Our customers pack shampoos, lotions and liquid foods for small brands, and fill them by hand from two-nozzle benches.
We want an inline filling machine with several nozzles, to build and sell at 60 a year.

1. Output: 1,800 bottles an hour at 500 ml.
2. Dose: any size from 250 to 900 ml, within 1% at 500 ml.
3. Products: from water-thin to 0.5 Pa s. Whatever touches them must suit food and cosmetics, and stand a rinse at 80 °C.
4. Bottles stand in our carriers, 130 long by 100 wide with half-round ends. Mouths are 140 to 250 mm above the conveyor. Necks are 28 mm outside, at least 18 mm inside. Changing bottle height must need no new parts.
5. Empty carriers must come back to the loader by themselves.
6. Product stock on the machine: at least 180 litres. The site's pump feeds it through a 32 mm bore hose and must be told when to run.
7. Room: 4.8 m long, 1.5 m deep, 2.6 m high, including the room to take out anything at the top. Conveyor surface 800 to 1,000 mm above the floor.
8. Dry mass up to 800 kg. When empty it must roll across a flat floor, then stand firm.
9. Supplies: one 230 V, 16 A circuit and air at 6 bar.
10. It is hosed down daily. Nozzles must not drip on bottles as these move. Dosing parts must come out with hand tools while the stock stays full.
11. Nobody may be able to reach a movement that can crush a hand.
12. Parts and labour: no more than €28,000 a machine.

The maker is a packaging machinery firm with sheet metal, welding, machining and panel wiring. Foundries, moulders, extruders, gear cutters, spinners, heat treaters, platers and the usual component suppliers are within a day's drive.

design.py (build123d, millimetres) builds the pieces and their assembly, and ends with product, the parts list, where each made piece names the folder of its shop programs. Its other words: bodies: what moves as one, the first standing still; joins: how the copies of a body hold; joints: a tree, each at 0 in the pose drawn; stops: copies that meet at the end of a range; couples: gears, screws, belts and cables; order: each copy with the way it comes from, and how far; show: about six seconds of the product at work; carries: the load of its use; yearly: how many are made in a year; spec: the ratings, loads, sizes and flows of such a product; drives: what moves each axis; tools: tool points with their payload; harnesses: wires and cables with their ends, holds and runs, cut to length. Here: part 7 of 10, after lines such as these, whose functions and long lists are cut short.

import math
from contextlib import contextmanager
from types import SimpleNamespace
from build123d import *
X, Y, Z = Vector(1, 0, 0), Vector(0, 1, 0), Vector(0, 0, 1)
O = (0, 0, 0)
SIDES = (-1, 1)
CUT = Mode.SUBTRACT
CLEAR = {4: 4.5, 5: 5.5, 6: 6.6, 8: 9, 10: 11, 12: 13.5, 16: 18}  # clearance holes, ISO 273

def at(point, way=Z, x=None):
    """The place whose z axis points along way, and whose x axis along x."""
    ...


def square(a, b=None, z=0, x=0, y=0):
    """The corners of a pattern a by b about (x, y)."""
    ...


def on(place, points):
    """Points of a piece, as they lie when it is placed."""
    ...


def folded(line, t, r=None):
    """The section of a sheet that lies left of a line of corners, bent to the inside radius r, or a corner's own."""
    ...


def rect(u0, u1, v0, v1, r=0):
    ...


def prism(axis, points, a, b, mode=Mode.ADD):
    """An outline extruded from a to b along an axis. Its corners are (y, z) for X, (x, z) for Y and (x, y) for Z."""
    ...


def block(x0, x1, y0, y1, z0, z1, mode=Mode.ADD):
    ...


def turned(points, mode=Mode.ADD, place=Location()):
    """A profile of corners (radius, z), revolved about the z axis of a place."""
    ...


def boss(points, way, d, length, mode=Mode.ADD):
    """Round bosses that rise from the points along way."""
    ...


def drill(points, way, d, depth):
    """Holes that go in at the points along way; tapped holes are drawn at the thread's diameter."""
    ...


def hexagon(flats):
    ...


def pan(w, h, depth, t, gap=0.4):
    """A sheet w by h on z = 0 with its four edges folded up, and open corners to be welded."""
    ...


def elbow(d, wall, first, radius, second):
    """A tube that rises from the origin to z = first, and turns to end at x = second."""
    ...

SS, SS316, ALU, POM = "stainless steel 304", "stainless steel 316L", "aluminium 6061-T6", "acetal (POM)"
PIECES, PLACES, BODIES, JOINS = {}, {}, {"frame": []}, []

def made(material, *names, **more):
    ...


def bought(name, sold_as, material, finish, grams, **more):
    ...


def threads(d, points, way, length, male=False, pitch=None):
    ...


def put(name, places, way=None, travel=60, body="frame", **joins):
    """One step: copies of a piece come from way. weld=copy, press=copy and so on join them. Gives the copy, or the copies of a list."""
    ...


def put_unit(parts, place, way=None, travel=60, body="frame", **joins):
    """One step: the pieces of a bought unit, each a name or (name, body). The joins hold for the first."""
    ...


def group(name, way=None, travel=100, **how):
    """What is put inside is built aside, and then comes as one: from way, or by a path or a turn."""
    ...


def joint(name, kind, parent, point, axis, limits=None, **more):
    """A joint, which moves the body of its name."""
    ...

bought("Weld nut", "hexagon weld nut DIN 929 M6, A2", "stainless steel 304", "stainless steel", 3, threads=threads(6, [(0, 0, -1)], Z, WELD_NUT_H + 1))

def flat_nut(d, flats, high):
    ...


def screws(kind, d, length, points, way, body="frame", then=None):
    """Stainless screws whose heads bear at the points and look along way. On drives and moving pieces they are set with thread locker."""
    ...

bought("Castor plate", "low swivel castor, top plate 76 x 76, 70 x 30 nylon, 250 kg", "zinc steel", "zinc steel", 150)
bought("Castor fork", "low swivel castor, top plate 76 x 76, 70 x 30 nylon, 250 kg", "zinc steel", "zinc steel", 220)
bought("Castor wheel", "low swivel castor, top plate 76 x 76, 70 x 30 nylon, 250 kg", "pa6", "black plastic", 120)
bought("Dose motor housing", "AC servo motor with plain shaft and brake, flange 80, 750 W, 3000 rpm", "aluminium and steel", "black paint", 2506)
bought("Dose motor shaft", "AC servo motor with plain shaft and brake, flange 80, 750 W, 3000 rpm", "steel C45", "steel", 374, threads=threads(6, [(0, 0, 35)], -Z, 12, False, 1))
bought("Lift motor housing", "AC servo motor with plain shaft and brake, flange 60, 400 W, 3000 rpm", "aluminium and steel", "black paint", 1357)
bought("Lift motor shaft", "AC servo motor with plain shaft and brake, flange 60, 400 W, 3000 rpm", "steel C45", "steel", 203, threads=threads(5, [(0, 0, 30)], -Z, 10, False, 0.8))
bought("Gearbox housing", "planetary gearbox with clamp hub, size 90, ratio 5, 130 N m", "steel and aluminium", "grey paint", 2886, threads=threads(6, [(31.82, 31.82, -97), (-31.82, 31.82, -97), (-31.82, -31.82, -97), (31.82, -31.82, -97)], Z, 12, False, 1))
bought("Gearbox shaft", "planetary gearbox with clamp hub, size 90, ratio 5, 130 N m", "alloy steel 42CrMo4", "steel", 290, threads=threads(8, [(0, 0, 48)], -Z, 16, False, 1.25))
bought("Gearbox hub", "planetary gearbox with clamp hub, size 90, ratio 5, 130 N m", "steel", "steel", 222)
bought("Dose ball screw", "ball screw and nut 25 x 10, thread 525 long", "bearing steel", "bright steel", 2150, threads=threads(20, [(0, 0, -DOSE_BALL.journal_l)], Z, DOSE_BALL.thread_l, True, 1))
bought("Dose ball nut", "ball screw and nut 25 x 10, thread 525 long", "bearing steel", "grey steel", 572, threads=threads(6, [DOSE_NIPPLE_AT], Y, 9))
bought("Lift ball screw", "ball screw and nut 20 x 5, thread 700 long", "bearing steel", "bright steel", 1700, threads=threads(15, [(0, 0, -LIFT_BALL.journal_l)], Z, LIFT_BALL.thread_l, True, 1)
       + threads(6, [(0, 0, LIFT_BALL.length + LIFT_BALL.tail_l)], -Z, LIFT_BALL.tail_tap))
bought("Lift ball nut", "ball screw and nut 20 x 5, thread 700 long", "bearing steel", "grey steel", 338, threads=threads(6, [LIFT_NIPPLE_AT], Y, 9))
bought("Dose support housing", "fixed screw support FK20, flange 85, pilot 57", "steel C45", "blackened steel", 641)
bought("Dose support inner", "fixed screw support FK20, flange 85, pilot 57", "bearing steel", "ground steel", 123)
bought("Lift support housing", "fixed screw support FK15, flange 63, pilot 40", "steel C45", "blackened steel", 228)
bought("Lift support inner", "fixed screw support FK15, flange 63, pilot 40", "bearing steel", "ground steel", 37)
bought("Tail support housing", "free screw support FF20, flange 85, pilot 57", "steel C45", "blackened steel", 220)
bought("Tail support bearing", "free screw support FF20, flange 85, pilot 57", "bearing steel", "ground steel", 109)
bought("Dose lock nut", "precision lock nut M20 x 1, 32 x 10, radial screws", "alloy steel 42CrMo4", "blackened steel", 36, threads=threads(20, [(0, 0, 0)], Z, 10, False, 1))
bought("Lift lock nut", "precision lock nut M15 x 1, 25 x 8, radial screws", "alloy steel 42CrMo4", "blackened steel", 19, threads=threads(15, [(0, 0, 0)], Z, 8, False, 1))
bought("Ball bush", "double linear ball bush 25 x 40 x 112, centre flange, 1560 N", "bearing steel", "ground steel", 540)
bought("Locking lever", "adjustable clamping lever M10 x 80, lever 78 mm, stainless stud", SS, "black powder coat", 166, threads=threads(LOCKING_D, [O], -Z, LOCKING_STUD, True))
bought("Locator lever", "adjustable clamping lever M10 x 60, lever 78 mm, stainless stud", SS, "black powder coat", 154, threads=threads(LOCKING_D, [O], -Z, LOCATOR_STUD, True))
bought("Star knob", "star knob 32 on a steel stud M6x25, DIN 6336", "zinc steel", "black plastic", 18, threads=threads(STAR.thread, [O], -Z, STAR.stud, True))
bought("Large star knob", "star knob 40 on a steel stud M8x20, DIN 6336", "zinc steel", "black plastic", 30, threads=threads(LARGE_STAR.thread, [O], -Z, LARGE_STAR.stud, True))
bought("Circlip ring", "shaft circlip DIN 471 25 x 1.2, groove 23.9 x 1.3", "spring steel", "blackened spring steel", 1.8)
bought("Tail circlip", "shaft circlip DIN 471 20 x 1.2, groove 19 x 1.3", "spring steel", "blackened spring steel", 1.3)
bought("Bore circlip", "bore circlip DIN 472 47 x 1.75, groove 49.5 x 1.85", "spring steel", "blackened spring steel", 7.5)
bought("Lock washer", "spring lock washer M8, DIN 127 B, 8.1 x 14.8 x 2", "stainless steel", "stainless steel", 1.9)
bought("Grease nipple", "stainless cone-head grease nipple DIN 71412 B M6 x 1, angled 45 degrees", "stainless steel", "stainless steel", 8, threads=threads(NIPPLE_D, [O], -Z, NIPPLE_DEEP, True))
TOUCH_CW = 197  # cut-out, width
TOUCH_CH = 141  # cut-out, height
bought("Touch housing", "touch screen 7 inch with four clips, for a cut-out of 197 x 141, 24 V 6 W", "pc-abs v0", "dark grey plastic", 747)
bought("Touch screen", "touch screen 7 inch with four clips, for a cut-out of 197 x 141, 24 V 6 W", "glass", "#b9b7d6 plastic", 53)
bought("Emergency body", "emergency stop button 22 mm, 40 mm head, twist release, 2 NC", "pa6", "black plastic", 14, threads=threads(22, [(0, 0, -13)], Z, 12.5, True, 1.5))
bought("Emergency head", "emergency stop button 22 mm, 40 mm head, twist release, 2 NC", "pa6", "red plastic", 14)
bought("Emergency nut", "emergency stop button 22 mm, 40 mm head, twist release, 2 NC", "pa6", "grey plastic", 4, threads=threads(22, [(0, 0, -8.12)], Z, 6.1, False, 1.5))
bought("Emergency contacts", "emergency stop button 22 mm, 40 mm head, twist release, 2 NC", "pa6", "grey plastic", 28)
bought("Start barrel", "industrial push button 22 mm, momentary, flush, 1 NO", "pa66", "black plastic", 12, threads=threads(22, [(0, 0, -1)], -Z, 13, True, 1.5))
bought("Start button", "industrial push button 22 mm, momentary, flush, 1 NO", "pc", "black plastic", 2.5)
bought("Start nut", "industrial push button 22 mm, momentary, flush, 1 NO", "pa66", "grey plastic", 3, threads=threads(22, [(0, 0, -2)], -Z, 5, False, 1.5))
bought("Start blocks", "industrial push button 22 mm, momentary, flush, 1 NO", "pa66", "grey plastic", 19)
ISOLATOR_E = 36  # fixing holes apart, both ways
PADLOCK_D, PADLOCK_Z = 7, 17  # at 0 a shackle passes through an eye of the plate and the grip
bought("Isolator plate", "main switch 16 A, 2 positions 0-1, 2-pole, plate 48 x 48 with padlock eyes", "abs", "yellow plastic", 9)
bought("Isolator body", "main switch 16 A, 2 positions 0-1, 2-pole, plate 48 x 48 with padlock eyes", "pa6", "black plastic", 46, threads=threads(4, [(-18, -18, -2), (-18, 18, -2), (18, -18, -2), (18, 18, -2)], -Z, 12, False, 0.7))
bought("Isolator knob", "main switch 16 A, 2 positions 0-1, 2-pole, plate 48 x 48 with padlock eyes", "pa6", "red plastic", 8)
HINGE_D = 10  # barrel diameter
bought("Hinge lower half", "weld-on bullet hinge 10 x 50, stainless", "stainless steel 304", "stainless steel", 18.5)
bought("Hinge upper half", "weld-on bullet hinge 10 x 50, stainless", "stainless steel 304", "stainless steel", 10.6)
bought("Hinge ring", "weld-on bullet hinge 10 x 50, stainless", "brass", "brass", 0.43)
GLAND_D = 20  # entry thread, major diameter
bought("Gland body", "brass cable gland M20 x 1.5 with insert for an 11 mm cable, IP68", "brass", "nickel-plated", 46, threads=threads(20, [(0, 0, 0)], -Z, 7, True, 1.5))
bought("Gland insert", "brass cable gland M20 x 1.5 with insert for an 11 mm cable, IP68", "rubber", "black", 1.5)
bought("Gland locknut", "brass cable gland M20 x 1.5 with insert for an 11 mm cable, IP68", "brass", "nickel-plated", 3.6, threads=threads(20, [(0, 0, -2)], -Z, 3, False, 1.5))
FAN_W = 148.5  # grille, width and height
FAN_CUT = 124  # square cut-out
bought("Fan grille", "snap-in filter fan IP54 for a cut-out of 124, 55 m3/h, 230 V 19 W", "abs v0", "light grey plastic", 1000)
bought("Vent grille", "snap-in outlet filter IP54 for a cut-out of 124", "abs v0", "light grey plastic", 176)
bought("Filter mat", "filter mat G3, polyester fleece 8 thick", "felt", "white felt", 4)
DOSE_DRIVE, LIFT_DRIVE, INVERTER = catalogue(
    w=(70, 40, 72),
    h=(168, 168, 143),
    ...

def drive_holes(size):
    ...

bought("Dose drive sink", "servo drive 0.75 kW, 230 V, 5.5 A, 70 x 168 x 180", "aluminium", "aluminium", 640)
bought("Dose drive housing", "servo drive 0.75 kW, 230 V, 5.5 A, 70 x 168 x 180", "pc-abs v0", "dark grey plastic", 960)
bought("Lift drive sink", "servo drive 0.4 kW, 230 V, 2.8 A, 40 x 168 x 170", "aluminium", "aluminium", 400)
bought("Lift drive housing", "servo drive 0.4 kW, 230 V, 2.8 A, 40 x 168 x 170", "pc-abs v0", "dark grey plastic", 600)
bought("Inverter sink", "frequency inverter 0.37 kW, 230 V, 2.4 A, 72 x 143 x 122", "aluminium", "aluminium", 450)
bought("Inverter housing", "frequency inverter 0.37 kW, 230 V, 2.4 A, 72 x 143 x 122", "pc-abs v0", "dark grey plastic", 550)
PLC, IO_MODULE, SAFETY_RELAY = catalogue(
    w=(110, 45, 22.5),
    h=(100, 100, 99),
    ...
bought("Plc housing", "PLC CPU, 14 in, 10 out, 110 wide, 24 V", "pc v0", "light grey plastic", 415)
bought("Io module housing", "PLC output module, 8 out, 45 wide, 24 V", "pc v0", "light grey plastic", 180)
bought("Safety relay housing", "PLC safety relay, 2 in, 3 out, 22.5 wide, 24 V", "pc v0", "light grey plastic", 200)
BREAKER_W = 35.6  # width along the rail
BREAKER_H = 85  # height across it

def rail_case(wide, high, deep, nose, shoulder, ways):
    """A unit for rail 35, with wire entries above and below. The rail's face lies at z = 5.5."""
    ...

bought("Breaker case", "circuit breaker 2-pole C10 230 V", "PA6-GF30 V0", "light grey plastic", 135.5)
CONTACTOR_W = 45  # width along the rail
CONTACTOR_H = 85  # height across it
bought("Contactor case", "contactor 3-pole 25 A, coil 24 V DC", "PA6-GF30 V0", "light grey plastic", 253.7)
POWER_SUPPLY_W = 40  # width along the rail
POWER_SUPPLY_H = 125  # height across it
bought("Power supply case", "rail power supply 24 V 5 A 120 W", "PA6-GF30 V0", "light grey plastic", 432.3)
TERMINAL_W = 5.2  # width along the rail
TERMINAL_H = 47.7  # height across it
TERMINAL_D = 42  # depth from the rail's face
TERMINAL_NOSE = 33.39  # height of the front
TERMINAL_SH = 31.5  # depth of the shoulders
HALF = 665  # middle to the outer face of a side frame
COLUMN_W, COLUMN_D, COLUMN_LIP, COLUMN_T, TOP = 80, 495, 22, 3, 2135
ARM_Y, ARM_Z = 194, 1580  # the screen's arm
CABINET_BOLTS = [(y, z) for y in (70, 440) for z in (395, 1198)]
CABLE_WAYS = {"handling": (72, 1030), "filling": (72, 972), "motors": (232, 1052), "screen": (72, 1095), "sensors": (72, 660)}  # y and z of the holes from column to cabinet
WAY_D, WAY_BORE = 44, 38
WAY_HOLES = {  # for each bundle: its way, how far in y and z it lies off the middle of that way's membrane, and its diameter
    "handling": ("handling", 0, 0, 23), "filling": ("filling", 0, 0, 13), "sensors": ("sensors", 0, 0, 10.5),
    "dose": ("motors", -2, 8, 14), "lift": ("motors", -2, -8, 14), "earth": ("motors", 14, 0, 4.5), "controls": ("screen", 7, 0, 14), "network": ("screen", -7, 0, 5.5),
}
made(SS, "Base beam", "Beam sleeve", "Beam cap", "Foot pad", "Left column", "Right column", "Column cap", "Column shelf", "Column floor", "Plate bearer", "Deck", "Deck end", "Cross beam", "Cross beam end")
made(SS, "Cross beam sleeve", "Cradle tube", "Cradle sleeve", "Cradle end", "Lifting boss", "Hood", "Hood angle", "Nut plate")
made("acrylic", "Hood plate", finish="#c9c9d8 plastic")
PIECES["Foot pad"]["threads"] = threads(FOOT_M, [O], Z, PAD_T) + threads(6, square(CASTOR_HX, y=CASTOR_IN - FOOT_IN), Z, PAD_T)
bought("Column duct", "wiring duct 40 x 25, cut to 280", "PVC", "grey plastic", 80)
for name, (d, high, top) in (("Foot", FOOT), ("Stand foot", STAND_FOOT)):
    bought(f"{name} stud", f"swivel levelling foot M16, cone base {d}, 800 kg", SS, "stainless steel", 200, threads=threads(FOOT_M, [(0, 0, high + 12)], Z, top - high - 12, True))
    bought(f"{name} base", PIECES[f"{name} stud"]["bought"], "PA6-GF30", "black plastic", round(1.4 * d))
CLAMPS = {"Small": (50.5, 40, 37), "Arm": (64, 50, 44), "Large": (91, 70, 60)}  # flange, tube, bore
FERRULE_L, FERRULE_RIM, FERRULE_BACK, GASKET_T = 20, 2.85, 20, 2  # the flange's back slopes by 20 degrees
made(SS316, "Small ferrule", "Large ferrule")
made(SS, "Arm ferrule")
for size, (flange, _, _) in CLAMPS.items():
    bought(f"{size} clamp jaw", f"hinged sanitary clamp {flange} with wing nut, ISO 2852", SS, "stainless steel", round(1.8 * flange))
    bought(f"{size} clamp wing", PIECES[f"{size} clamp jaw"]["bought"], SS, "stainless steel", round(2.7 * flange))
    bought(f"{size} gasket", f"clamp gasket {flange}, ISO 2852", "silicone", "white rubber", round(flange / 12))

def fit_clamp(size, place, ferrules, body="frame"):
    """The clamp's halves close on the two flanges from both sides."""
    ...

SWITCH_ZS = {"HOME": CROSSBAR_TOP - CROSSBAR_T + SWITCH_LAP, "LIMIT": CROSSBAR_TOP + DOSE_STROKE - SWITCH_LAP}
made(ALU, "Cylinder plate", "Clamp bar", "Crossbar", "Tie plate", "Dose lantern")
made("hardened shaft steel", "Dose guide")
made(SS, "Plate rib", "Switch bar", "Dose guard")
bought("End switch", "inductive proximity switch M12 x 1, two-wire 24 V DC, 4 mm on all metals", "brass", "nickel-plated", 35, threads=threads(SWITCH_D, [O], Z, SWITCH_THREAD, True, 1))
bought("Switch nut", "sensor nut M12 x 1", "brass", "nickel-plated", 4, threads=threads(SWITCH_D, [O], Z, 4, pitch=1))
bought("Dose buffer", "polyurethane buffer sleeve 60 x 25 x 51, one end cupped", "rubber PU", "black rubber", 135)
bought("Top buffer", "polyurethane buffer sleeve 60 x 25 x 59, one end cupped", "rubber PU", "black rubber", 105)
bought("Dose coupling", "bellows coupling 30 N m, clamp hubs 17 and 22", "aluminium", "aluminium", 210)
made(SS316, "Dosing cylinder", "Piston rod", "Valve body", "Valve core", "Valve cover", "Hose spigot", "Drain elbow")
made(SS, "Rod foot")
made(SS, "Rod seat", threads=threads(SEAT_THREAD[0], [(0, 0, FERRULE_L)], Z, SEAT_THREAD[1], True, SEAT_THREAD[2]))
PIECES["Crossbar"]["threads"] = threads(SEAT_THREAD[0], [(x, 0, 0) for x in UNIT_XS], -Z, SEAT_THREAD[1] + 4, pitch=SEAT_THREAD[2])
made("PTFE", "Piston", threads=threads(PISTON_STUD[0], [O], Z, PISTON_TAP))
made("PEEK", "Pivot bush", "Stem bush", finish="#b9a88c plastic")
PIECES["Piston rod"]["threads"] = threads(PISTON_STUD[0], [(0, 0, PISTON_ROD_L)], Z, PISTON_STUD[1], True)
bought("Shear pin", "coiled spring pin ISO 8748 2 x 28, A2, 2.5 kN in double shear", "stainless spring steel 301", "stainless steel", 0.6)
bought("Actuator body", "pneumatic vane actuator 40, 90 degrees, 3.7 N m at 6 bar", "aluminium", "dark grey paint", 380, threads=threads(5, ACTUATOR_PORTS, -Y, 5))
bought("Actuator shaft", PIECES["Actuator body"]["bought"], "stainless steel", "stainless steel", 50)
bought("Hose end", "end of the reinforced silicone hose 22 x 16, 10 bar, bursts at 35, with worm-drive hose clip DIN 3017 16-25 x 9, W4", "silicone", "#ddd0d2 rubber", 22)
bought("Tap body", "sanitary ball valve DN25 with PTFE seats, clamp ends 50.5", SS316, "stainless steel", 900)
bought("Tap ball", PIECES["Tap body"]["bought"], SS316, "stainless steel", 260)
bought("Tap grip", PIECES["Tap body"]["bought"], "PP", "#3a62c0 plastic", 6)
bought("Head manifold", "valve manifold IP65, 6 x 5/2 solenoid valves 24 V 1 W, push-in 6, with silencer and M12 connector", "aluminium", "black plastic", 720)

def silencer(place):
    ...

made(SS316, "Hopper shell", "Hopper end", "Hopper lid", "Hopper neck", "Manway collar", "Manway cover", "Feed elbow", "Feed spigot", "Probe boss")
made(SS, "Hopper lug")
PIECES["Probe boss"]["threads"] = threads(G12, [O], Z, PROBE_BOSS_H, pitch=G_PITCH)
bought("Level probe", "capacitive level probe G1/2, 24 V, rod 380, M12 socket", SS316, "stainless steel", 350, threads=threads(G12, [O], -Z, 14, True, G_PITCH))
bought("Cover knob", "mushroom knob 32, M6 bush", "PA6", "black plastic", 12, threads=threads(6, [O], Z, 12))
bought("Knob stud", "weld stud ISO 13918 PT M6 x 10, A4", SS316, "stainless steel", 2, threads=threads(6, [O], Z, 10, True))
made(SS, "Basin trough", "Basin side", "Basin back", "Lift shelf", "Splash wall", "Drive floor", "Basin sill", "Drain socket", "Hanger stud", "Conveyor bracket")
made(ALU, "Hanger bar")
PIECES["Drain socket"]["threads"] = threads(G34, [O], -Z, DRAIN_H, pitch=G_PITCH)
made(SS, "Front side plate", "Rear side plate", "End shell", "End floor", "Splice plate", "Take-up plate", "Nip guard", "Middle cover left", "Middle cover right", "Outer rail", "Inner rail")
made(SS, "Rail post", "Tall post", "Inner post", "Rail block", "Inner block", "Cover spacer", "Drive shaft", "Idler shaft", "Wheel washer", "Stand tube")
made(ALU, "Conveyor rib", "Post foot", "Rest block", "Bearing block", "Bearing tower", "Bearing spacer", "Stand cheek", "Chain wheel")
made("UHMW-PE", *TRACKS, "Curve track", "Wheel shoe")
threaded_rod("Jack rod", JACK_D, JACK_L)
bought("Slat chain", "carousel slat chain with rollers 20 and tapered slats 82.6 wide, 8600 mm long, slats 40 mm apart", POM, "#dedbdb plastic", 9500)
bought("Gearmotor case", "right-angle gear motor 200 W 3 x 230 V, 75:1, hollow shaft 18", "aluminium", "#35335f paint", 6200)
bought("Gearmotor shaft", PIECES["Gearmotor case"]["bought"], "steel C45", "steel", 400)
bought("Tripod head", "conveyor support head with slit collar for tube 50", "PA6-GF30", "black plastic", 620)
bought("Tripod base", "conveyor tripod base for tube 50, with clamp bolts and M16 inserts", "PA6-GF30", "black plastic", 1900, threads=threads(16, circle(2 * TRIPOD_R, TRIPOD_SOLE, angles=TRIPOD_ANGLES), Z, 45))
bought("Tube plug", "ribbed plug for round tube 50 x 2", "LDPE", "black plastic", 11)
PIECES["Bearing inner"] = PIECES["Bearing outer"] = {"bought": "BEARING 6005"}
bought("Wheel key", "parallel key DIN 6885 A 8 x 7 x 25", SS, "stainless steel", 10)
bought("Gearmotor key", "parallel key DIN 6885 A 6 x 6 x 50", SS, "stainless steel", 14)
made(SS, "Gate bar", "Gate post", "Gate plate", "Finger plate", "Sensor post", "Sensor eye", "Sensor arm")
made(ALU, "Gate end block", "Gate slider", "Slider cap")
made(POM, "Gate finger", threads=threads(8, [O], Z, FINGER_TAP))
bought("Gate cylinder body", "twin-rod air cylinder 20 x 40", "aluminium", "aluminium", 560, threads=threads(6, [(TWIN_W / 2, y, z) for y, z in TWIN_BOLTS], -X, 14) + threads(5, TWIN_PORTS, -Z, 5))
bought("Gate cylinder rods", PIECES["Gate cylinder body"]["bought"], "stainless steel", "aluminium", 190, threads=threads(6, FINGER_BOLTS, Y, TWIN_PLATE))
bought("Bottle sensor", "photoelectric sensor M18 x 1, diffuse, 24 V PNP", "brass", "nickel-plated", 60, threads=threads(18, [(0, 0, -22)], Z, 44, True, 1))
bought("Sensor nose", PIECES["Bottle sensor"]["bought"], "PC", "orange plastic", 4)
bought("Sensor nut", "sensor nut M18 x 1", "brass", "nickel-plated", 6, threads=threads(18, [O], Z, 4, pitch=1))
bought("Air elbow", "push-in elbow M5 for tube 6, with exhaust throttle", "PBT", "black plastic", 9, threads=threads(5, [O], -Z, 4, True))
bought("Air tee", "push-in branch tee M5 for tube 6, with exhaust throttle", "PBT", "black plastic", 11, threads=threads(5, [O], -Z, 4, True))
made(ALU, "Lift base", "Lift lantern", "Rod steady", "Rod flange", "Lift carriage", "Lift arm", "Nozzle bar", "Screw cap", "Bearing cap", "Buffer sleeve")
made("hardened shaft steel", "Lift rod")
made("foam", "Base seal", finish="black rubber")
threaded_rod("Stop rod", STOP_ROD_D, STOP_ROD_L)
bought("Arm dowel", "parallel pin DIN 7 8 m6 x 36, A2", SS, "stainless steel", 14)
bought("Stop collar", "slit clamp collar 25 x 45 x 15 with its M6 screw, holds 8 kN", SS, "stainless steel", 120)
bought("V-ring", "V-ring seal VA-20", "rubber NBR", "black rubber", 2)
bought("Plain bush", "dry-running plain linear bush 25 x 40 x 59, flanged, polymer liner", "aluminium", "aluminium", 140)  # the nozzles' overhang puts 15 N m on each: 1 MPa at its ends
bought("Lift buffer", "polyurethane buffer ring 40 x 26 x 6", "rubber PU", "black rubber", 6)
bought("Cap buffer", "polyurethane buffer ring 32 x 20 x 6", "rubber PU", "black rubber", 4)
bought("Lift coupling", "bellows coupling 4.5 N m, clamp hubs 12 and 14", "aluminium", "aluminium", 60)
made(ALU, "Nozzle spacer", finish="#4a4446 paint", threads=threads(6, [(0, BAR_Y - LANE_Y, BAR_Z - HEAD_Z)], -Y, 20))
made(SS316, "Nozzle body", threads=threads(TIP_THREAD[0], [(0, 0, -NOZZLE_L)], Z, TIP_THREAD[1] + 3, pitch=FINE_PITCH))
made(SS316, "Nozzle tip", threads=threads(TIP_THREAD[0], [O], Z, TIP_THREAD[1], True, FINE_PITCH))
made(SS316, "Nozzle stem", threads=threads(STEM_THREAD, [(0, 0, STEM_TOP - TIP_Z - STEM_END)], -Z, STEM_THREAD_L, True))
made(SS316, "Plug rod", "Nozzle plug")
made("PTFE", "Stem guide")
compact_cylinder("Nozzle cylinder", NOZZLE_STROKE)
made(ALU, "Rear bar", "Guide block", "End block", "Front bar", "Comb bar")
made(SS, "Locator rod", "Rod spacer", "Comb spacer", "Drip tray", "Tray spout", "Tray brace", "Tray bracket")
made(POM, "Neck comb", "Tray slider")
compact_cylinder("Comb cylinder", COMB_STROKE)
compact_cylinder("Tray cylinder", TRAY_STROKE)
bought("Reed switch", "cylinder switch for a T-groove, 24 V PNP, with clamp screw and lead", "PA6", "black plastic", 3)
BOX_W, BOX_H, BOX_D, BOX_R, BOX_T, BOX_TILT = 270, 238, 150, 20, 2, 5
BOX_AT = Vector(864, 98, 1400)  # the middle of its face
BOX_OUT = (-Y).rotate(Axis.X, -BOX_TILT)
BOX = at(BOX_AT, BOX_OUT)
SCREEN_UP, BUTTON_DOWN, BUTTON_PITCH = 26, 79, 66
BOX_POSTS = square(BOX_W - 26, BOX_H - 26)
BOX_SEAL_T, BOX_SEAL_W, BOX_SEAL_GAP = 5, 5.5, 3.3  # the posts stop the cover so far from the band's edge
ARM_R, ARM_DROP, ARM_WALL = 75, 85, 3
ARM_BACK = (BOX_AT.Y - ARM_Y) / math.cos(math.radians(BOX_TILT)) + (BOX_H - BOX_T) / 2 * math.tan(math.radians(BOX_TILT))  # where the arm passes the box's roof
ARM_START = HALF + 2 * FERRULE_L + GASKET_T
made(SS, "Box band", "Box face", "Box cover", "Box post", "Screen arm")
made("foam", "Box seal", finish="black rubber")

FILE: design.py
for part in ("barrel", "button", "nut", "blocks"):
    PIECES[f"Stop {part}"] = {**PIECES[f"Start {part}"], "bought": "industrial push button 22 mm, momentary, flush, 1 NC"}
PIECES["Stop button"]["finish"] = "#8e2238 plastic"
bought("Screen clip", "screw clamp clip, supplied with the touch screen", "zinc steel", "zinc steel", 8)


def box_outline(inset=0):
    return rect(inset - BOX_W / 2, BOX_W / 2 - inset, inset - BOX_H / 2, BOX_H / 2 - inset, BOX_R - inset)


def make_box_band():
    """Bent round and welded below. The box's pieces have their origin in the middle of its face."""
    with BuildPart() as band:
        prism("Z", box_outline(), BOX_T + BOX_SEAL_GAP - BOX_D, -BOX_T)
        prism("Z", box_outline(BOX_T), -BOX_D, 0, CUT)
        block(-0.2, 0.2, -BOX_H / 2, 0, -BOX_D, 0, CUT)  # the seam
        drill([(0, BOX_H / 2, ARM_BACK)], -Y, CLAMPS["Arm"][1] + 0.6, BOX_T)
    return band.part


def make_box_face():
    with BuildPart() as face:
        prism("Z", box_outline(), -BOX_T, 0)
        block(-TOUCH_CW / 2, TOUCH_CW / 2, SCREEN_UP - TOUCH_CH / 2, SCREEN_UP + TOUCH_CH / 2, -BOX_T, 0, CUT)
        drill([(k * BUTTON_PITCH, -BUTTON_DOWN, 0) for k in (-1, 0, 1)], -Z, 22.3, BOX_T)  # 22 holes
        for x in (-BUTTON_PITCH, 0):  # notches against turning
            block(x - 1.6, x + 1.6, -BUTTON_DOWN, 13 - BUTTON_DOWN, -BOX_T, 0, CUT)
    return face.part


def make_box_cover():
    with BuildPart() as cover:
        prism("Z", box_outline(), 0, BOX_T)
        drill(BOX_POSTS, Z, CLEAR[4], BOX_T)
    return cover.part


def make_box_seal():
    with BuildPart() as seal:
        prism("Z", box_outline(), 0, BOX_SEAL_T)
        prism("Z", box_outline(BOX_SEAL_W), 0, BOX_SEAL_T, CUT)
    return seal.part


def make_box_post():
    with BuildPart() as part:
        boss([O], Z, 8, BOX_D - 2 * BOX_T)
        drill([O], Z, 4, 12)
    return part.part


def make_screen_clip():
    """Origin: where the screen's side meets the back of the box's face."""
    with BuildPart() as clip:
        block(0, 10, -7, 7, -20, -10)
        block(-4, 0, -4, 4, -17, -13)
        boss([(6, 0, 0)], -Z, 4, 28)
        boss([(6, 0, -28)], -Z, 7, 3)
    return clip.part


def make_screen_arm():
    with BuildPart() as tube:
        elbow(CLAMPS["Arm"][1], ARM_WALL, BOX_AT.X - ARM_START, ARM_R, ARM_DROP)
    return tube.part


def fit_screen_box():
    seam = at((HALF + FERRULE_L + GASKET_T / 2, ARM_Y, ARM_Z), X)
    put("Arm gasket", seam, X, 20)
    with group("screen box", X):
        band = put("Box band", BOX)
        face = put("Box face", BOX, BOX_OUT, weld=band)
        put("Box post", [BOX * Pos(x, y, BOX_T - BOX_D) for x, y, _ in BOX_POSTS], -BOX_OUT, BOX_D + 10, weld=face)
        arm = put("Screen arm", at((ARM_START, ARM_Y, ARM_Z), X, -Z), Z, weld=band)
        end = put("Arm ferrule", seam * Pos(0, 0, GASKET_T / 2), -X, weld=arm)
        fit_earth_studs(band)
        housing, glass = put_unit(["Touch housing", "Touch screen"], BOX * Pos(0, SCREEN_UP), BOX_OUT)
        JOINS.append([glass, housing, "glue"])
        for p in square(TOUCH_CW - 1, 90, -BOX_T, y=SCREEN_UP):
            side = X * math.copysign(1, p[0])
            put("Screen clip", BOX * at(p, Z, side), side, 8, clamp=housing)
        for k, name, parts, travel in ((-1, "Start", ("barrel", "button", "nut", "blocks"), 4), (0, "Stop", ("barrel", "button", "nut", "blocks"), 4), (1, "Emergency", ("body", "head", "nut", "contacts"), 5)):
            place, button = BOX * Pos(k * BUTTON_PITCH, -BUTTON_DOWN), f"{name.lower()} button"
            barrel, _ = put_unit([f"{name} {parts[0]}", (f"{name} {parts[1]}", button)], place, BOX_OUT)
            for part in parts[2:]:
                put(f"{name} {part}", place, -BOX_OUT)
            joint(button, "slide", "frame", place.position, -BOX_OUT, (0, travel))
    fit_clamp("Arm", seam * Rot(0, 0, -10), ["Arm ferrule-1", end])


def fit_box_cover():
    with group("box cover", -BOX_OUT, 60):
        cover = put("Box cover", BOX * Pos(0, 0, -BOX_D))
        put("Box seal", BOX * Pos(0, 0, BOX_T - BOX_D), BOX_OUT, 20, glue=cover)
    screws("Button screw", 4, 10, on(BOX * Pos(0, 0, -BOX_D), BOX_POSTS), -BOX_OUT)


# ======================================================================== cabinet
CABINET_AT, CAB_X, CAB_Y, CAB_Z, CAB_T = Vector(HALF, 40, 368), 205, 525, 857, 2  # sizes below are counted from this corner
CABINET = Pos(CABINET_AT)
OPENING, DOOR_GAP, DOOR_D, DOOR_T, DOOR_SEAL, DOOR_LAP, DOOR_SWING = (38, 485, 35, 822), 3, 15, 1.5, 4, 15, 180
DOOR_SQUEEZE = 2  # how far the door's edge sinks into its seal
HINGE_AT, HINGE_ZS = (CAB_X + 4.25, OPENING[1] - 2.63), (159, 698)  # the barrels lie on both edges of the door's gap
HINGES = [CABINET * at((HINGE_AT[0] - HINGE_D / 2, HINGE_AT[1], z), X) for z in HINGE_ZS]
LOCK_AT, LOCK_D = (CAB_X, 75, CAB_Z / 2), 22
DOOR_STOP_X = CAB_X - DOOR_D - DOOR_SEAL - CAB_T  # its inner face
INTERLOCK_Y, INTERLOCK_Z, INTERLOCK_W, INTERLOCK_T, INTERLOCK_HEAD, INTERLOCK_REACH = 66, 310, 36, 13, 20, 44  # the door's switch and its magnet
INTERLOCK, INTERLOCK_BOLTS = at((DOOR_STOP_X, INTERLOCK_Y, INTERLOCK_Z), -X), [(-INTERLOCK_REACH, s * 11, 0) for s in SIDES]
KEYPAD_AT, KEYPAD_W, KEYPAD_H, KEYPAD_BOLTS = (132, 0, 770), 70, 108, 96
KEYPAD_HOLE, KEYPAD_BACK = 30, 14
AIR_UNIT_AT, AIR_UNIT_OUT, AIR_UNIT_BOLTS = (123, 0, 84), 35, [(x, 0, 46) for x in (-24, 24)]
AIR_INLET_AT, AIR_INLET_D, SUPPLY_D = (30, 0, 76), 16, 8
PANEL_X, PANEL_YS, PANEL_ZS, PANEL_WING = 10, (60, 462), (57, 800), (175, 600)
PANEL_BOLTS = [(y, z) for y in (72, 440) for z in (69, 788)]
PANEL_FACE = PANEL_X + CAB_T
TIE_BAR_D, TIE_BAR_L, TIE_BARS = 8, 100, [(PANEL_FACE, 197, 656), (PANEL_FACE, 84, 668)]  # motor and network cables are tied to them
RAIL_ZS, RAIL_L, RAIL_Y, RAIL_BOLTS = (460, 262), 330, 265, (-150, 150)
DUCT_H, DUCT_WALL, SLOT_PITCH = 80, 1.5, 20
DUCT_TIER, SHARED_DUCTS = 39, ("upper", "middle")  # in these a separator lies so far off the panel, with the mains under it and the 24 V wires over it
DUCT_SIZES = {"Cross duct": (RAIL_L, 40), "Signal duct": (440, 40), "Mains duct": (250, 25)}  # length and width
DUCTS = {  # the piece, y and z of its middle, and the way it runs
    "upper": ("Cross duct", RAIL_Y, 565, Y), "middle": ("Cross duct", RAIL_Y, 355, Y), "lower": ("Cross duct", RAIL_Y, 170, Y),
    "signal": ("Signal duct", 80, 370, Z), "mains": ("Mains duct", 442.5, 460, Z),
}
SIGNALS = ("ES1", "ES1_BACK", "ES2", "ES2_BACK", "START", "STOP", "LEVEL", "ENTRY", "EXIT", "COMB", "TRAY_IN", *SWITCH_ZS)  # each has a terminal
RAIL_BLOCKS = {  # rail pieces of the terminals' outline: what they are sold as, their width, ways and colour
    "End stop": ("end stop for rail 35", 5, 0, "grey"),
    "Earth block": ("rail earth terminal block 6 mm2, 2 x 6 ways", 45, 6, "#9bc53d"),
    "Supply block": ("rail distribution terminal block 2.5 mm2 24 A, 2 x 7 ways", 7 * TERMINAL_W, 7, "blue"),
    "Sensor block": ("rail distribution terminal block 2.5 mm2 24 A, 2 x 3 ways", 3 * TERMINAL_W, 3, "orange"),
    "Signal block": (f"rail terminal strip 2.5 mm2 24 A, {len(SIGNALS)} poles", len(SIGNALS) * TERMINAL_W, len(SIGNALS), "light grey"),
    "Fuse terminal": ("rail fuse terminal with fuse 5 x 20, 1 A", 8.2, 1, "black"),
}
RAIL_UNITS = {  # width, height, and how far its origin stands off the panel
    **{name: (wide, TERMINAL_H, 2) for name, (_, wide, *_) in RAIL_BLOCKS.items()},
    "Breaker case": (BREAKER_W, BREAKER_H, 2), "Contactor case": (CONTACTOR_W, CONTACTOR_H, 2), "Power supply case": (POWER_SUPPLY_W, POWER_SUPPLY_H, 2),
    "Plc housing": (PLC.w, PLC.h, 7.5), "Io module housing": (IO_MODULE.w, IO_MODULE.h, 7.5), "Safety relay housing": (SAFETY_RELAY.w, SAFETY_RELAY.h, 7.5),
}
RAIL_ROWS = (  # from the front: each unit's tag in the wiring, and its piece
    {"stop 1": "End stop", "safety": "Safety relay housing", "supply": "Power supply case", **{f"{load} breaker": "Breaker case" for load in ("control", "conveyor", "lift", "dose")},
     "contactor": "Contactor case", "earth": "Earth block", "stop 2": "End stop"},
    {"stop 3": "End stop", "plus": "Supply block", "minus": "Supply block", "fuse": "Fuse terminal", "fused": "Sensor block", "signals": "Signal block",
     "plc": "Plc housing", "outputs": "Io module housing", "stop 4": "End stop"},
)
SUPPLY_AIR = 10  # free room beside the power supply
RAILED, FITTED_DUCTS = {}, {}  # each tag's copy, middle and height; each duct's copy
DOSE_DRIVE_AT, LIFT_DRIVE_AT = (at((x, PANEL_YS[1] - CAB_T, 704), -Y) for x in (70, 140))
INVERTER_AT, ISLAND_AT = at((PANEL_FACE, 128, 704), X), at((PANEL_FACE, 250, 108), X)
ISLAND_XS, ISLAND_HALF, ISLAND_BOLTS = [(k - 3.5) * 19 for k in range(8)], 88, square(194, 50)
ISLAND_PORTS, ISLAND_SUPPLY, ISLAND_SOCKET = [(x, y, 70) for x in ISLAND_XS for y in (-9, 9)], (-ISLAND_HALF - 14, 0, 15), (ISLAND_HALF + 6, 0, 16)  # the mouths
ISLAND_BLANKS = [ISLAND_PORTS[3], ISLAND_PORTS[-1]]  # the second ports of the manifold's valve and of the feed's
FEED_PORT, FEED_PORT_D, FEED_PORT_IN = at((140, 316, 0), -Z), 14, 18  # pilot air for the site's feed pump or valve, which the level probe switches
REAR_X, FAN_Z, ISOLATOR_Z, VENT_Z = 102, 130, 500, 720
GRILLE_GAP, GRILLE_GASKET_T, GRILLE_GASKET_W = 1, 1.5, 8
COWL_W, COWL_D, COWL_TOP, COWL_DROP, COWL_EAR, COWL_T = 158, 50, 82, 115, 16, 1.5  # over each grille, against the hose that the machine is washed with
COWL_SCREWS = [(s * (COWL_W / 2 + 9), 20, 0) for s in SIDES]
GLANDS = [at((160, 0, 365), -Y), at((REAR_X, 420, 0), -Z)]  # conveyor motor, mains

made(SS, "Cabinet shell", "Cabinet back", "Door stop", "Cabinet door", "Panel pillar", "Vent cowl", "Tie bar")
made("galvanised steel DX51D", "Mounting panel", finish="zinc steel")
made("foam", "Door seal", "Grille gasket", finish="black rubber")
bought("Lock housing", "quarter-turn cabinet lock 22, double bit, cam 38", "zinc", "chrome", 45, threads=threads(22, [O], -Z, 16, True, 1.5))
bought("Lock cam", PIECES["Lock housing"]["bought"], "zinc steel", "zinc steel", 35)
bought("Lock nut", PIECES["Lock housing"]["bought"], "zinc steel", "zinc steel", 9, threads=threads(22, [(0, 0, -DOOR_T)], -Z, 5, pitch=1.5))
bought("Door switch", "coded magnetic safety switch, 2 contacts 24 V, assured distance 8, with screw terminals", "PA6-GF30", "red plastic", 60)
bought("Door magnet", "coded magnet for the safety switch, self-adhesive", "PA6-GF30", "red plastic", 20)
bought("Inverter keypad", "remote keypad for the frequency inverter, 70 x 108", "ABS", "#39343a plastic", 90)
bought("Air regulator", "filter-regulator G1/4 with gauge, bracket and lockable sleeve dump valve, 0.5 to 8 bar", "aluminium", "black paint", 320, threads=threads(32, [(0, 0, -20)], Z, 8, pitch=1.5))
bought("Filter bowl", PIECES["Air regulator"]["bought"], "PC", "#ddd0d2 plastic", 30, threads=threads(32, [(0, 0, -20)], Z, 8, True, 1.5))
bought("Air gauge", PIECES["Air regulator"]["bought"], "PC", "white plastic", 10)
bought("Dump sleeve", PIECES["Air regulator"]["bought"], "aluminium", "#6fb0d8 paint", 25)
bought("Valve island", "valve island, 8 x 5/2 solenoid valves 24 V 1 W, push-in 6, supply 8, with silencers", "aluminium", "aluminium", 2000)
bought("Feed port", "bulkhead push-in union 6, M14 x 1", "brass", "nickel-plated", 25, threads=threads(FEED_PORT_D, [O], -Z, 14, True, 1))
bought("Feed port nut", "bulkhead nut M14 x 1", "brass", "nickel-plated", 4, threads=threads(FEED_PORT_D, [O], Z, 4, pitch=1))
bought("Blanking plug", "blanking plug for push-in 6", "PBT", "black plastic", 1)
bought("Din rail", f"DIN rail 35 x 7.5, cut to {RAIL_L}", "zinc steel", "zinc steel", 110)
for name, (length, wide) in DUCT_SIZES.items():
    bought(name, f"slotted wiring duct {wide} x {DUCT_H} with lid, cut to {length}", "PVC", "grey plastic", round(0.35 * length))
    bought(f"{name} lid", PIECES[name]["bought"], "PVC", "grey plastic", round(0.1 * length))
bought("Duct separator", f"snap-in separator for a wiring duct 40, cut to {RAIL_L}", "PVC", "grey plastic", 25)
for name, (sold_as, wide, _, colour) in RAIL_BLOCKS.items():
    bought(name, sold_as, "PA6-GF30 V0", f"{colour} plastic", round(1.4 * wide))
for name in CABLE_WAYS:
    bought(f"{name.title()} membrane", f"closed cable entry membrane for a {WAY_D} mm hole, punched for its lines", "rubber EPDM", "black rubber", 14)
bought("Panel grommet", f"rubber grommet for a {WAY_D} mm hole, {WAY_D} x {WAY_BORE}, {CAB_T} mm panel", "rubber", "black rubber", 7)

bought("Inlet grommet", f"rubber grommet for a {AIR_INLET_D} mm hole, {AIR_INLET_D} x {SUPPLY_D}, {CAB_T} mm panel", "rubber", "black rubber", 2)


def cable_way(name):
    return Vector(HALF, *CABLE_WAYS[name])


def opening(grow, r=2):
    return rect(OPENING[0] - grow, OPENING[1] + grow, OPENING[2] - grow, OPENING[3] + grow, r)


def pan_facing_right(x, y, z, w, h, depth, t):
    with BuildPart(mode=Mode.PRIVATE) as part:
        pan(w, h, depth, t)
    add(at((x, y, z), -X) * part.part)


def make_cabinet_shell():
    rear = lambda z: at((REAR_X, CAB_Y, z), Y, -X)
    with BuildPart() as shell:
        pan_facing_right(CAB_X, CAB_Y / 2, CAB_Z / 2, CAB_Y, CAB_Z, CAB_X - CAB_T, CAB_T)
        prism("X", opening(0), CAB_X - CAB_T, CAB_X, CUT)
        drill([KEYPAD_AT], Y, KEYPAD_HOLE, CAB_T)
        drill([Vector(KEYPAD_AT) + Z * s * KEYPAD_BOLTS / 2 for s in SIDES], Y, CLEAR[4], CAB_T)
        drill(on(Pos(AIR_UNIT_AT), AIR_UNIT_BOLTS), Y, CLEAR[5], CAB_T)
        drill([AIR_INLET_AT], Y, AIR_INLET_D, CAB_T)
        drill([FEED_PORT.position], Z, FEED_PORT_D + 0.4, CAB_T)
        for place in GLANDS:
            drill([place.position], -place.z_axis.direction, GLAND_D + 0.4, CAB_T)
        drill([rear(ISOLATOR_Z).position], -Y, 10, CAB_T)
        drill(on(rear(ISOLATOR_Z), square(ISOLATOR_E)), -Y, CLEAR[4], CAB_T)
        for z in (FAN_Z, VENT_Z):
            block(REAR_X - FAN_CUT / 2, REAR_X + FAN_CUT / 2, CAB_Y - CAB_T, CAB_Y, z - FAN_CUT / 2, z + FAN_CUT / 2, CUT)
            drill(on(rear(z), COWL_SCREWS), -Y, 4, CAB_T)
    return shell.part


def make_cabinet_back():
    with BuildPart() as back:
        block(0, CAB_T, 0, CAB_Y, 0, CAB_Z)
        drill([Vector(HALF, y, z) - CABINET_AT for y, z in CABINET_BOLTS], X, CLEAR[8], CAB_T)
        drill([cable_way(name) - CABINET_AT for name in CABLE_WAYS], X, WAY_D, CAB_T)
    return back.part


def make_door_stop():
    with BuildPart() as stop:
        block(-CAB_T, 0, CAB_T, CAB_Y - CAB_T, CAB_T, CAB_Z - CAB_T)
        prism("X", opening(-DOOR_LAP), -CAB_T, 0, CUT)
        drill([(0, p.Y, p.Z) for p in on(INTERLOCK, INTERLOCK_BOLTS)], -X, 4, CAB_T)
    return stop.part


def make_grille_gasket():
    outer = FAN_W / 2 - 1.25
    inner = outer - GRILLE_GASKET_W
    with BuildPart() as gasket:
        prism("Z", rect(-outer, outer, -outer, outer, 4), 0, GRILLE_GASKET_T)
        prism("Z", rect(-inner, inner, -inner, inner, 2), 0, GRILLE_GASKET_T, CUT)
    return gasket.part


def make_vent_cowl():
    """Open below; the roof's corners are welded. Origin: the grille's middle, on the wall."""
    half, t, gap = COWL_W / 2, COWL_T, 0.4
    side = lambda s, high: [(s * (half - t), high), (s * (half - t), 0), (s * (half + COWL_EAR), 0)][::s]
    with BuildPart() as cowl:
        prism("Y", folded(side(-1, COWL_D - t) + side(1, COWL_D - t), t), -COWL_DROP, COWL_TOP - 2 * t - gap)
        prism("X", folded([(0, COWL_D - t), (COWL_TOP - t, COWL_D - t), (COWL_TOP - t, 0)], t), 2 * t + gap - half, half - 2 * t - gap)
        block(t + gap - half, half - t - gap, COWL_TOP - t, COWL_TOP, 0, COWL_D - 3 * t)
        for s in SIDES:
            prism("Y", folded(side(s, COWL_D - 3 * t), t), 0, COWL_TOP)
        drill(COWL_SCREWS, Z, CLEAR[4], t)
    return cowl.part


def make_door_seal():
    with BuildPart() as seal:
        prism("X", opening(4), 0, DOOR_SEAL + DOOR_SQUEEZE)
        prism("X", opening(2 - DOOR_LAP), 0, DOOR_SEAL + DOOR_SQUEEZE, CUT)
    return seal.part


def make_cabinet_door():
    y0, y1, z0, z1 = OPENING
    with BuildPart() as door:
        pan_facing_right(CAB_X, (y0 + y1) / 2, (z0 + z1) / 2, y1 - y0 - 2 * DOOR_GAP, z1 - z0 - 2 * DOOR_GAP, DOOR_D, DOOR_T)
        drill([LOCK_AT], -X, LOCK_D + 0.3, DOOR_T)
    return door.part


def make_door_switch():
    """Origin: the middle of its sensing face, which looks past the door stop at the magnet."""
    with BuildPart() as switch:
        prism("Z", rect(-INTERLOCK_REACH - 7, INTERLOCK_HEAD / 2, -INTERLOCK_W / 2, INTERLOCK_W / 2, 3), 0, INTERLOCK_T)
        drill(INTERLOCK_BOLTS, Z, CLEAR[4], INTERLOCK_T)
    return switch.part


def make_door_magnet():
    with BuildPart() as magnet:
        prism("Z", rect(-INTERLOCK_HEAD / 2, INTERLOCK_HEAD / 2, -INTERLOCK_W / 2, INTERLOCK_W / 2, 3), 0, INTERLOCK_T)
    return magnet.part


def make_lock_housing():
    with BuildPart() as housing:
        turned([(7.05, -19), (LOCK_D / 2, -19), (LOCK_D / 2, 0), (14, 0), (13, 4), (7.05, 4)])
    return housing.part


def make_lock_cam():
    behind = DOOR_D + DOOR_SEAL + CAB_T
    with BuildPart() as cam:
        boss([O], -Z, 14, behind)
        block(-4, 4, -1.5, 1.5, 0, 3)
        prism("Z", rect(-38, 9, -9, 9, 5), -behind - 3, -behind)
    return cam.part


def make_lock_nut():
    with BuildPart() as nut:
        prism("Z", hexagon(27), -DOOR_T - 5, -DOOR_T)
        drill([O], -Z, LOCK_D, 10)
    return nut.part


def drive_bolts():
    """The holes of the two servo drives, and of inverter and valve island."""
    servos = on(DOSE_DRIVE_AT, drive_holes(DOSE_DRIVE)) + on(LIFT_DRIVE_AT, drive_holes(LIFT_DRIVE))
    return servos, on(INVERTER_AT, drive_holes(INVERTER)) + on(ISLAND_AT, ISLAND_BOLTS)


def rail_bolts():
    return [Vector(PANEL_FACE, RAIL_Y + y, z) for y in RAIL_BOLTS for z in RAIL_ZS]


def duct_place(name):
    _, y, z, along = DUCTS[name]
    return at((PANEL_FACE, y, z), X, along)


def duct_holes(piece):
    return [(s * (DUCT_SIZES[piece][0] / 2 - 50), 0, 0) for s in SIDES]


def duct_bolts():
    return [p for name, (piece, *_) in DUCTS.items() for p in on(duct_place(name), duct_holes(piece))]


def make_mounting_panel():
    """A wing at its rear edge takes the servo drives, which are too deep to face the door."""
    servos, others = drive_bolts()
    with BuildPart() as panel:
        block(PANEL_X, PANEL_FACE, PANEL_YS[0], PANEL_YS[1] - 8, *PANEL_ZS)
        prism("Z", folded([(PANEL_WING[0], PANEL_YS[1]), (PANEL_X, PANEL_YS[1]), (PANEL_X, PANEL_YS[0])], CAB_T), PANEL_WING[1], PANEL_ZS[1])
        drill([(PANEL_FACE, y, z) for y, z in PANEL_BOLTS], -X, CLEAR[6], CAB_T)
        drill(others + rail_bolts() + duct_bolts(), -X, 4, CAB_T)
        drill(servos, Y, 4, CAB_T)
        drill(TIE_BARS, -X, CLEAR[4], CAB_T)
        drill([cable_way("motors") - CABINET_AT], X, WAY_D, PANEL_FACE)
    return panel.part


def make_panel_pillar():
    with BuildPart() as pillar:
        turned(rect(3, 10, 0, PANEL_X - CAB_T))
    return pillar.part


def make_din_rail():
    with BuildPart() as part:
        prism("X", folded([(-17.5, 6.5), (-13.5, 6.5), (-13.5, 0), (13.5, 0), (13.5, 6.5), (17.5, 6.5)], 1, 0.5), -RAIL_L / 2, RAIL_L / 2)
        drill([(x, 0, 0) for x in RAIL_BOLTS], Z, CLEAR[4], 1)
    return part.part


def make_duct(piece):
    """Along x, standing on z = 0. An upright one has its fingers broken out where a cross duct meets it."""
    length, wide = DUCT_SIZES[piece]
    name = next(name for name, duct in DUCTS.items() if duct[0] == piece)
    with BuildPart() as part:
        block(-length / 2, length / 2, -wide / 2, wide / 2, 0, DUCT_H)
        prism("X", [(s * (wide / 2 - y), z) for s in SIDES for y, z in ((DUCT_WALL, 2), (DUCT_WALL, DUCT_H - 2), (DUCT_WALL + 1, DUCT_H - 2), (DUCT_WALL + 1, DUCT_H))[::s]], -length / 2, length / 2, CUT)
        if piece == "Cross duct":
            with Locations(*[(0, s * (wide / 2 - DUCT_WALL), DUCT_TIER + (0.5 + k) * DUCT_WALL) for s in SIDES for k in SIDES]):
                Box(length, 2, DUCT_WALL)  # beads that a separator snaps between
        with Locations((0, 0, DUCT_H / 2 + 2)):
            with GridLocations(SLOT_PITCH, 1, (length - SLOT_PITCH) // (2 * SLOT_PITCH) * 2 + 1, 1):
                Box(SLOT_PITCH / 2, wide, DUCT_H - 16, mode=CUT)
        for mouth in on(duct_place(name).inverse(), [duct_place(other).position for other, duct in DUCTS.items() if duct[0] == "Cross duct" != piece]):
            block(mouth.X - 26, mouth.X + 26, 0, mouth.Y, 10, DUCT_H, CUT)
        drill(duct_holes(piece), Z, CLEAR[4], 2)
    return part.part


def make_duct_lid(piece):
    length, wide = DUCT_SIZES[piece]
    with BuildPart() as lid:
        block(-length / 2, length / 2, -wide / 2, wide / 2, DUCT_H, DUCT_H + DUCT_WALL)
        for s in SIDES:  # barbs behind the duct's lips
            prism("X", [(s * (wide / 2 - DUCT_WALL - y), DUCT_H - z) for y, z in ((1, 0), (1, 2), (0.5, 2), (1.5, 4), (2, 4), (2, 0))], -length / 2, length / 2)
    return lid.part


def make_duct_separator():
    length, wide = DUCT_SIZES["Cross duct"]
    half = wide / 2 - DUCT_WALL - 0.5
    with BuildPart() as strip:
        block(-length / 2, length / 2, -half, half, DUCT_TIER, DUCT_TIER + DUCT_WALL)
    return strip.part


def make_tie_bar():
    with BuildPart() as bar:
        boss([O], Z, TIE_BAR_D, TIE_BAR_L)
        drill([O], Z, 4, 12)
    return bar.part


def make_rail_unit(name):
    _, wide, ways, _ = RAIL_BLOCKS[name]
    return rail_case(wide, TERMINAL_H, TERMINAL_D, TERMINAL_NOSE, TERMINAL_SH, ways)


def grommet(d, wall, bore=0):
    """Its groove takes a wall from z = 0 down."""
    hole, rim, lip = d / 2, d / 2 + 2, 2 * bool(bore)
    turned([(bore / 2, 2, lip), (rim, 2, 1), (rim, 0), (hole, 0), (hole, -wall), (rim, -wall), (rim, -wall - 2, 1), (bore / 2, -wall - 2, lip)])


def make_panel_grommet():
    with BuildPart() as part:
        grommet(WAY_D, CAB_T, WAY_BORE)
    return part.part


def make_inlet_grommet():
    """Pulled in by its tapered nose."""
    bore, hole = SUPPLY_D / 2, AIR_INLET_D / 2
    with BuildPart() as part:
        turned([(bore, 2, 1), (hole + 2, 2, 1), (hole + 2, 0), (hole, 0), (hole, -CAB_T), (hole + 0.8, -CAB_T), (hole - 1.5, -CAB_T - 6), (bore, -CAB_T - 6)])
    return part.part


def make_membrane(name):
    wall = COLUMN_T + CAB_T
    with BuildPart() as part:
        grommet(WAY_D + 0.6, wall)  # it seals by its oversize
        for way, y, z, d in WAY_HOLES.values():
            if way == name:
                drill([(y, z, 2)], -Z, d, wall + 4)
    return part.part


def make_valve_island():
    with BuildPart() as island:
        block(-ISLAND_HALF - 16, ISLAND_HALF + 16, -32, 32, 0, 3)
        drill(ISLAND_BOLTS, Z, CLEAR[4], 3)
        block(-ISLAND_HALF, ISLAND_HALF, -32, 32, 0, 26)
        for x in ISLAND_XS:
            block(x - 9, x + 9, -40, 40, 26, 56)
        boss(ISLAND_PORTS, -Z, 12, 14)
        drill(ISLAND_PORTS, -Z, 6, 14)
        boss([ISLAND_SUPPLY], X, 15, 14)
        drill([ISLAND_SUPPLY], X, 8, 14)
        prism("X", rect(-13, 13, ISLAND_SOCKET[2] - 4, ISLAND_SOCKET[2] + 4, 2.5), ISLAND_HALF, ISLAND_SOCKET[0])  # D-sub 15
        for s in SIDES:
            silencer(Pos(6 - ISLAND_HALF, s * 18, 26))
    return island.part


def make_feed_port():
    with BuildPart() as union:
        turned([(2, -FEED_PORT_IN), (6, -FEED_PORT_IN), (6, -14), (FEED_PORT_D / 2, -14), (FEED_PORT_D / 2, 0), (6, 0), (6, 14), (2, 14)])
        add(flat_nut(4, 17, 5))
    return union.part


def make_blanking_plug():
    with BuildPart() as plug:
        turned([(0, -13), (2.5, -13), (3.02, -12), (3.02, 0), (4, 0), (4, 8, 1), (0, 8)])
    return plug.part


def make_inverter_keypad():
    with BuildPart() as pad:
        prism("Z", rect(-KEYPAD_W / 2, KEYPAD_W / 2, -KEYPAD_H / 2, KEYPAD_H / 2, 3), 0, 3)
        prism("Z", rect(-28, 28, -40, 40, 2), 3, 9)
        block(-22, 22, 18, 34, 8, 9, CUT)  # display
        with Locations((0, 0, 9)):
            with GridLocations(17, 14, 3, 2):
                Box(12, 9, 3)
        boss([(10, -26, 9)], Z, 16, 10)
        boss([O], -Z, KEYPAD_HOLE - 2, KEYPAD_BACK)  # socket
        drill([(0, s * KEYPAD_BOLTS / 2, 0) for s in SIDES], Z, CLEAR[4], 3)
    return pad.part


def make_air_regulator():
    """Origin: where the ports' axis meets the bowl's; the air comes from +x."""
    with BuildPart() as unit:
        prism("Z", rect(-20, 20, -20, 20, 6), -20, 18)
        turned([(0, 18), (18, 18), (18, 34), (15, 34), (15, 50), (14, 84, 3), (0, 84)])  # panel nut and knob
        prism("X", folded([(-20, 24), (AIR_UNIT_OUT, 24), (AIR_UNIT_OUT, 56)], 2), -32, 32)  # bracket
        turned([(0, 20), (7, 20), (7, 28), (21, 28, 3), (21, 48), (19, 48), (19, 44), (0, 44)], place=at(O, -Y))  # gauge case
        turned([(0, -40), (7.5, -40), (7.5, -20), (9, -20), (9, 70), (10.5, 70), (10.5, 80), (6, 80), (6, 98), (0, 98)], place=at(O, X))  # push-in 8, valve and coupler plug
        padlock_eye(70)
        block(20, 70, -2, 2, 8, 10.5)  # key, which keeps the sleeve's eye in line
        drill([(-40, 0, 0)], X, 6, 138)
        drill([(0, 0, -20)], Z, 32, 8)
        drill([(x, AIR_UNIT_OUT, z) for x, _, z in AIR_UNIT_BOLTS], -Y, CLEAR[5], 2)
    return unit.part


def make_filter_bowl():
    with BuildPart() as bowl:
        turned([(0, -94), (5, -94), (5, -80), (15, -80, 9), (16, -20), (16, -12), (14, -12), (13, -77, 7), (0, -77)])
    return bowl.part


def make_air_gauge():
    with BuildPart() as dial:
        boss([(0, -44, 0)], -Y, 38, 3)
        with BuildSketch(Plane.XZ.offset(47)):
            with PolarLocations(15, 11, -45, 270, endpoint=True):
                Rectangle(4, 0.8)
            Rectangle(14, 1, rotation=60, align=(Align.MIN, Align.CENTER))
        extrude(amount=-0.4, mode=CUT)
    return dial.part


def padlock_eye(x):
    """A padlock through the eyes of sleeve and body keeps the air dumped."""
    prism("X", [(-5, -7), (-7, -28, 6), (7, -28, 6), (5, -7)], x, x + 3)
    drill([(x, 0, -21)], X, PADLOCK_D, 3)


def make_dump_sleeve():
    with BuildPart() as sleeve:
        turned([(0, 26), (14, 26, 2), (14, 38), (12.5, 40), (12.5, 50), (14, 52), (14, 64, 2), (0, 64)], place=at(O, X))
        padlock_eye(58)
        drill([O], X, 18, 64)
        block(0, 64, -2, 2, 8, 10.5, CUT)
    return sleeve.part


def fit_rail_row(row, z):
    """The units stand side by side between two end stops."""
    din, y = put("Din rail", CABINET * at((PANEL_FACE, RAIL_Y, z), X), X), RAIL_Y - RAIL_L / 2 + 0.5
    screws("Button screw", 4, 6, on(CABINET * Pos(1, 0), [p for p in rail_bolts() if p.Z == z]), X)
    for tag, name in row.items():
        (wide, high, rise), air = RAIL_UNITS[name], SUPPLY_AIR * (tag == "supply")
        middle = CABINET_AT + (PANEL_FACE, y + air + wide / 2, z)
        RAILED[tag] = put(name, at(middle + X * rise, X), Y, RAIL_L + 60, snap=din), middle, high
        y += wide + 2 * air


def fit_panel():
    servos, others = (on(CABINET, points) for points in drive_bolts())
    with group("mounting panel", X, 220):
        put("Mounting panel", CABINET)
        put("Panel grommet", at(cable_way("motors") + X * PANEL_FACE, X), X, 20)
        for row, z in zip(RAIL_ROWS, RAIL_ZS):
            fit_rail_row(row, z)
        for name, (piece, *_) in DUCTS.items():
            FITTED_DUCTS[name] = put(piece, CABINET * duct_place(name), X, 130)
        screws("Button screw", 4, 6, on(CABINET * Pos(2, 0), duct_bolts()), X)
        put_unit(["Dose drive sink", "Dose drive housing"], CABINET * DOSE_DRIVE_AT, -Y, 30)
        put_unit(["Lift drive sink", "Lift drive housing"], CABINET * LIFT_DRIVE_AT, -Y, 30)
        screws("Cap screw", 4, 8, [p - Y * 3 for p in servos], -Y)
        put_unit(["Inverter sink", "Inverter housing"], CABINET * INVERTER_AT, X)
        island = put("Valve island", CABINET * ISLAND_AT, X)
        put("Blanking plug", [CABINET * ISLAND_AT * Pos(*p) for p in ISLAND_BLANKS], X, 20, press=island)  # the port's collet grips it
        screws("Cap screw", 4, 8, [p + X * 3 for p in others], X)
        put("Tie bar", [CABINET * at(p, X) for p in TIE_BARS], X, 130)
        screws("Button screw", 4, 10, on(CABINET * Pos(-CAB_T, 0), TIE_BARS), -X)
    screws("Cap screw", 6, 8, [CABINET_AT + (PANEL_FACE, y, z) for y, z in PANEL_BOLTS], X)
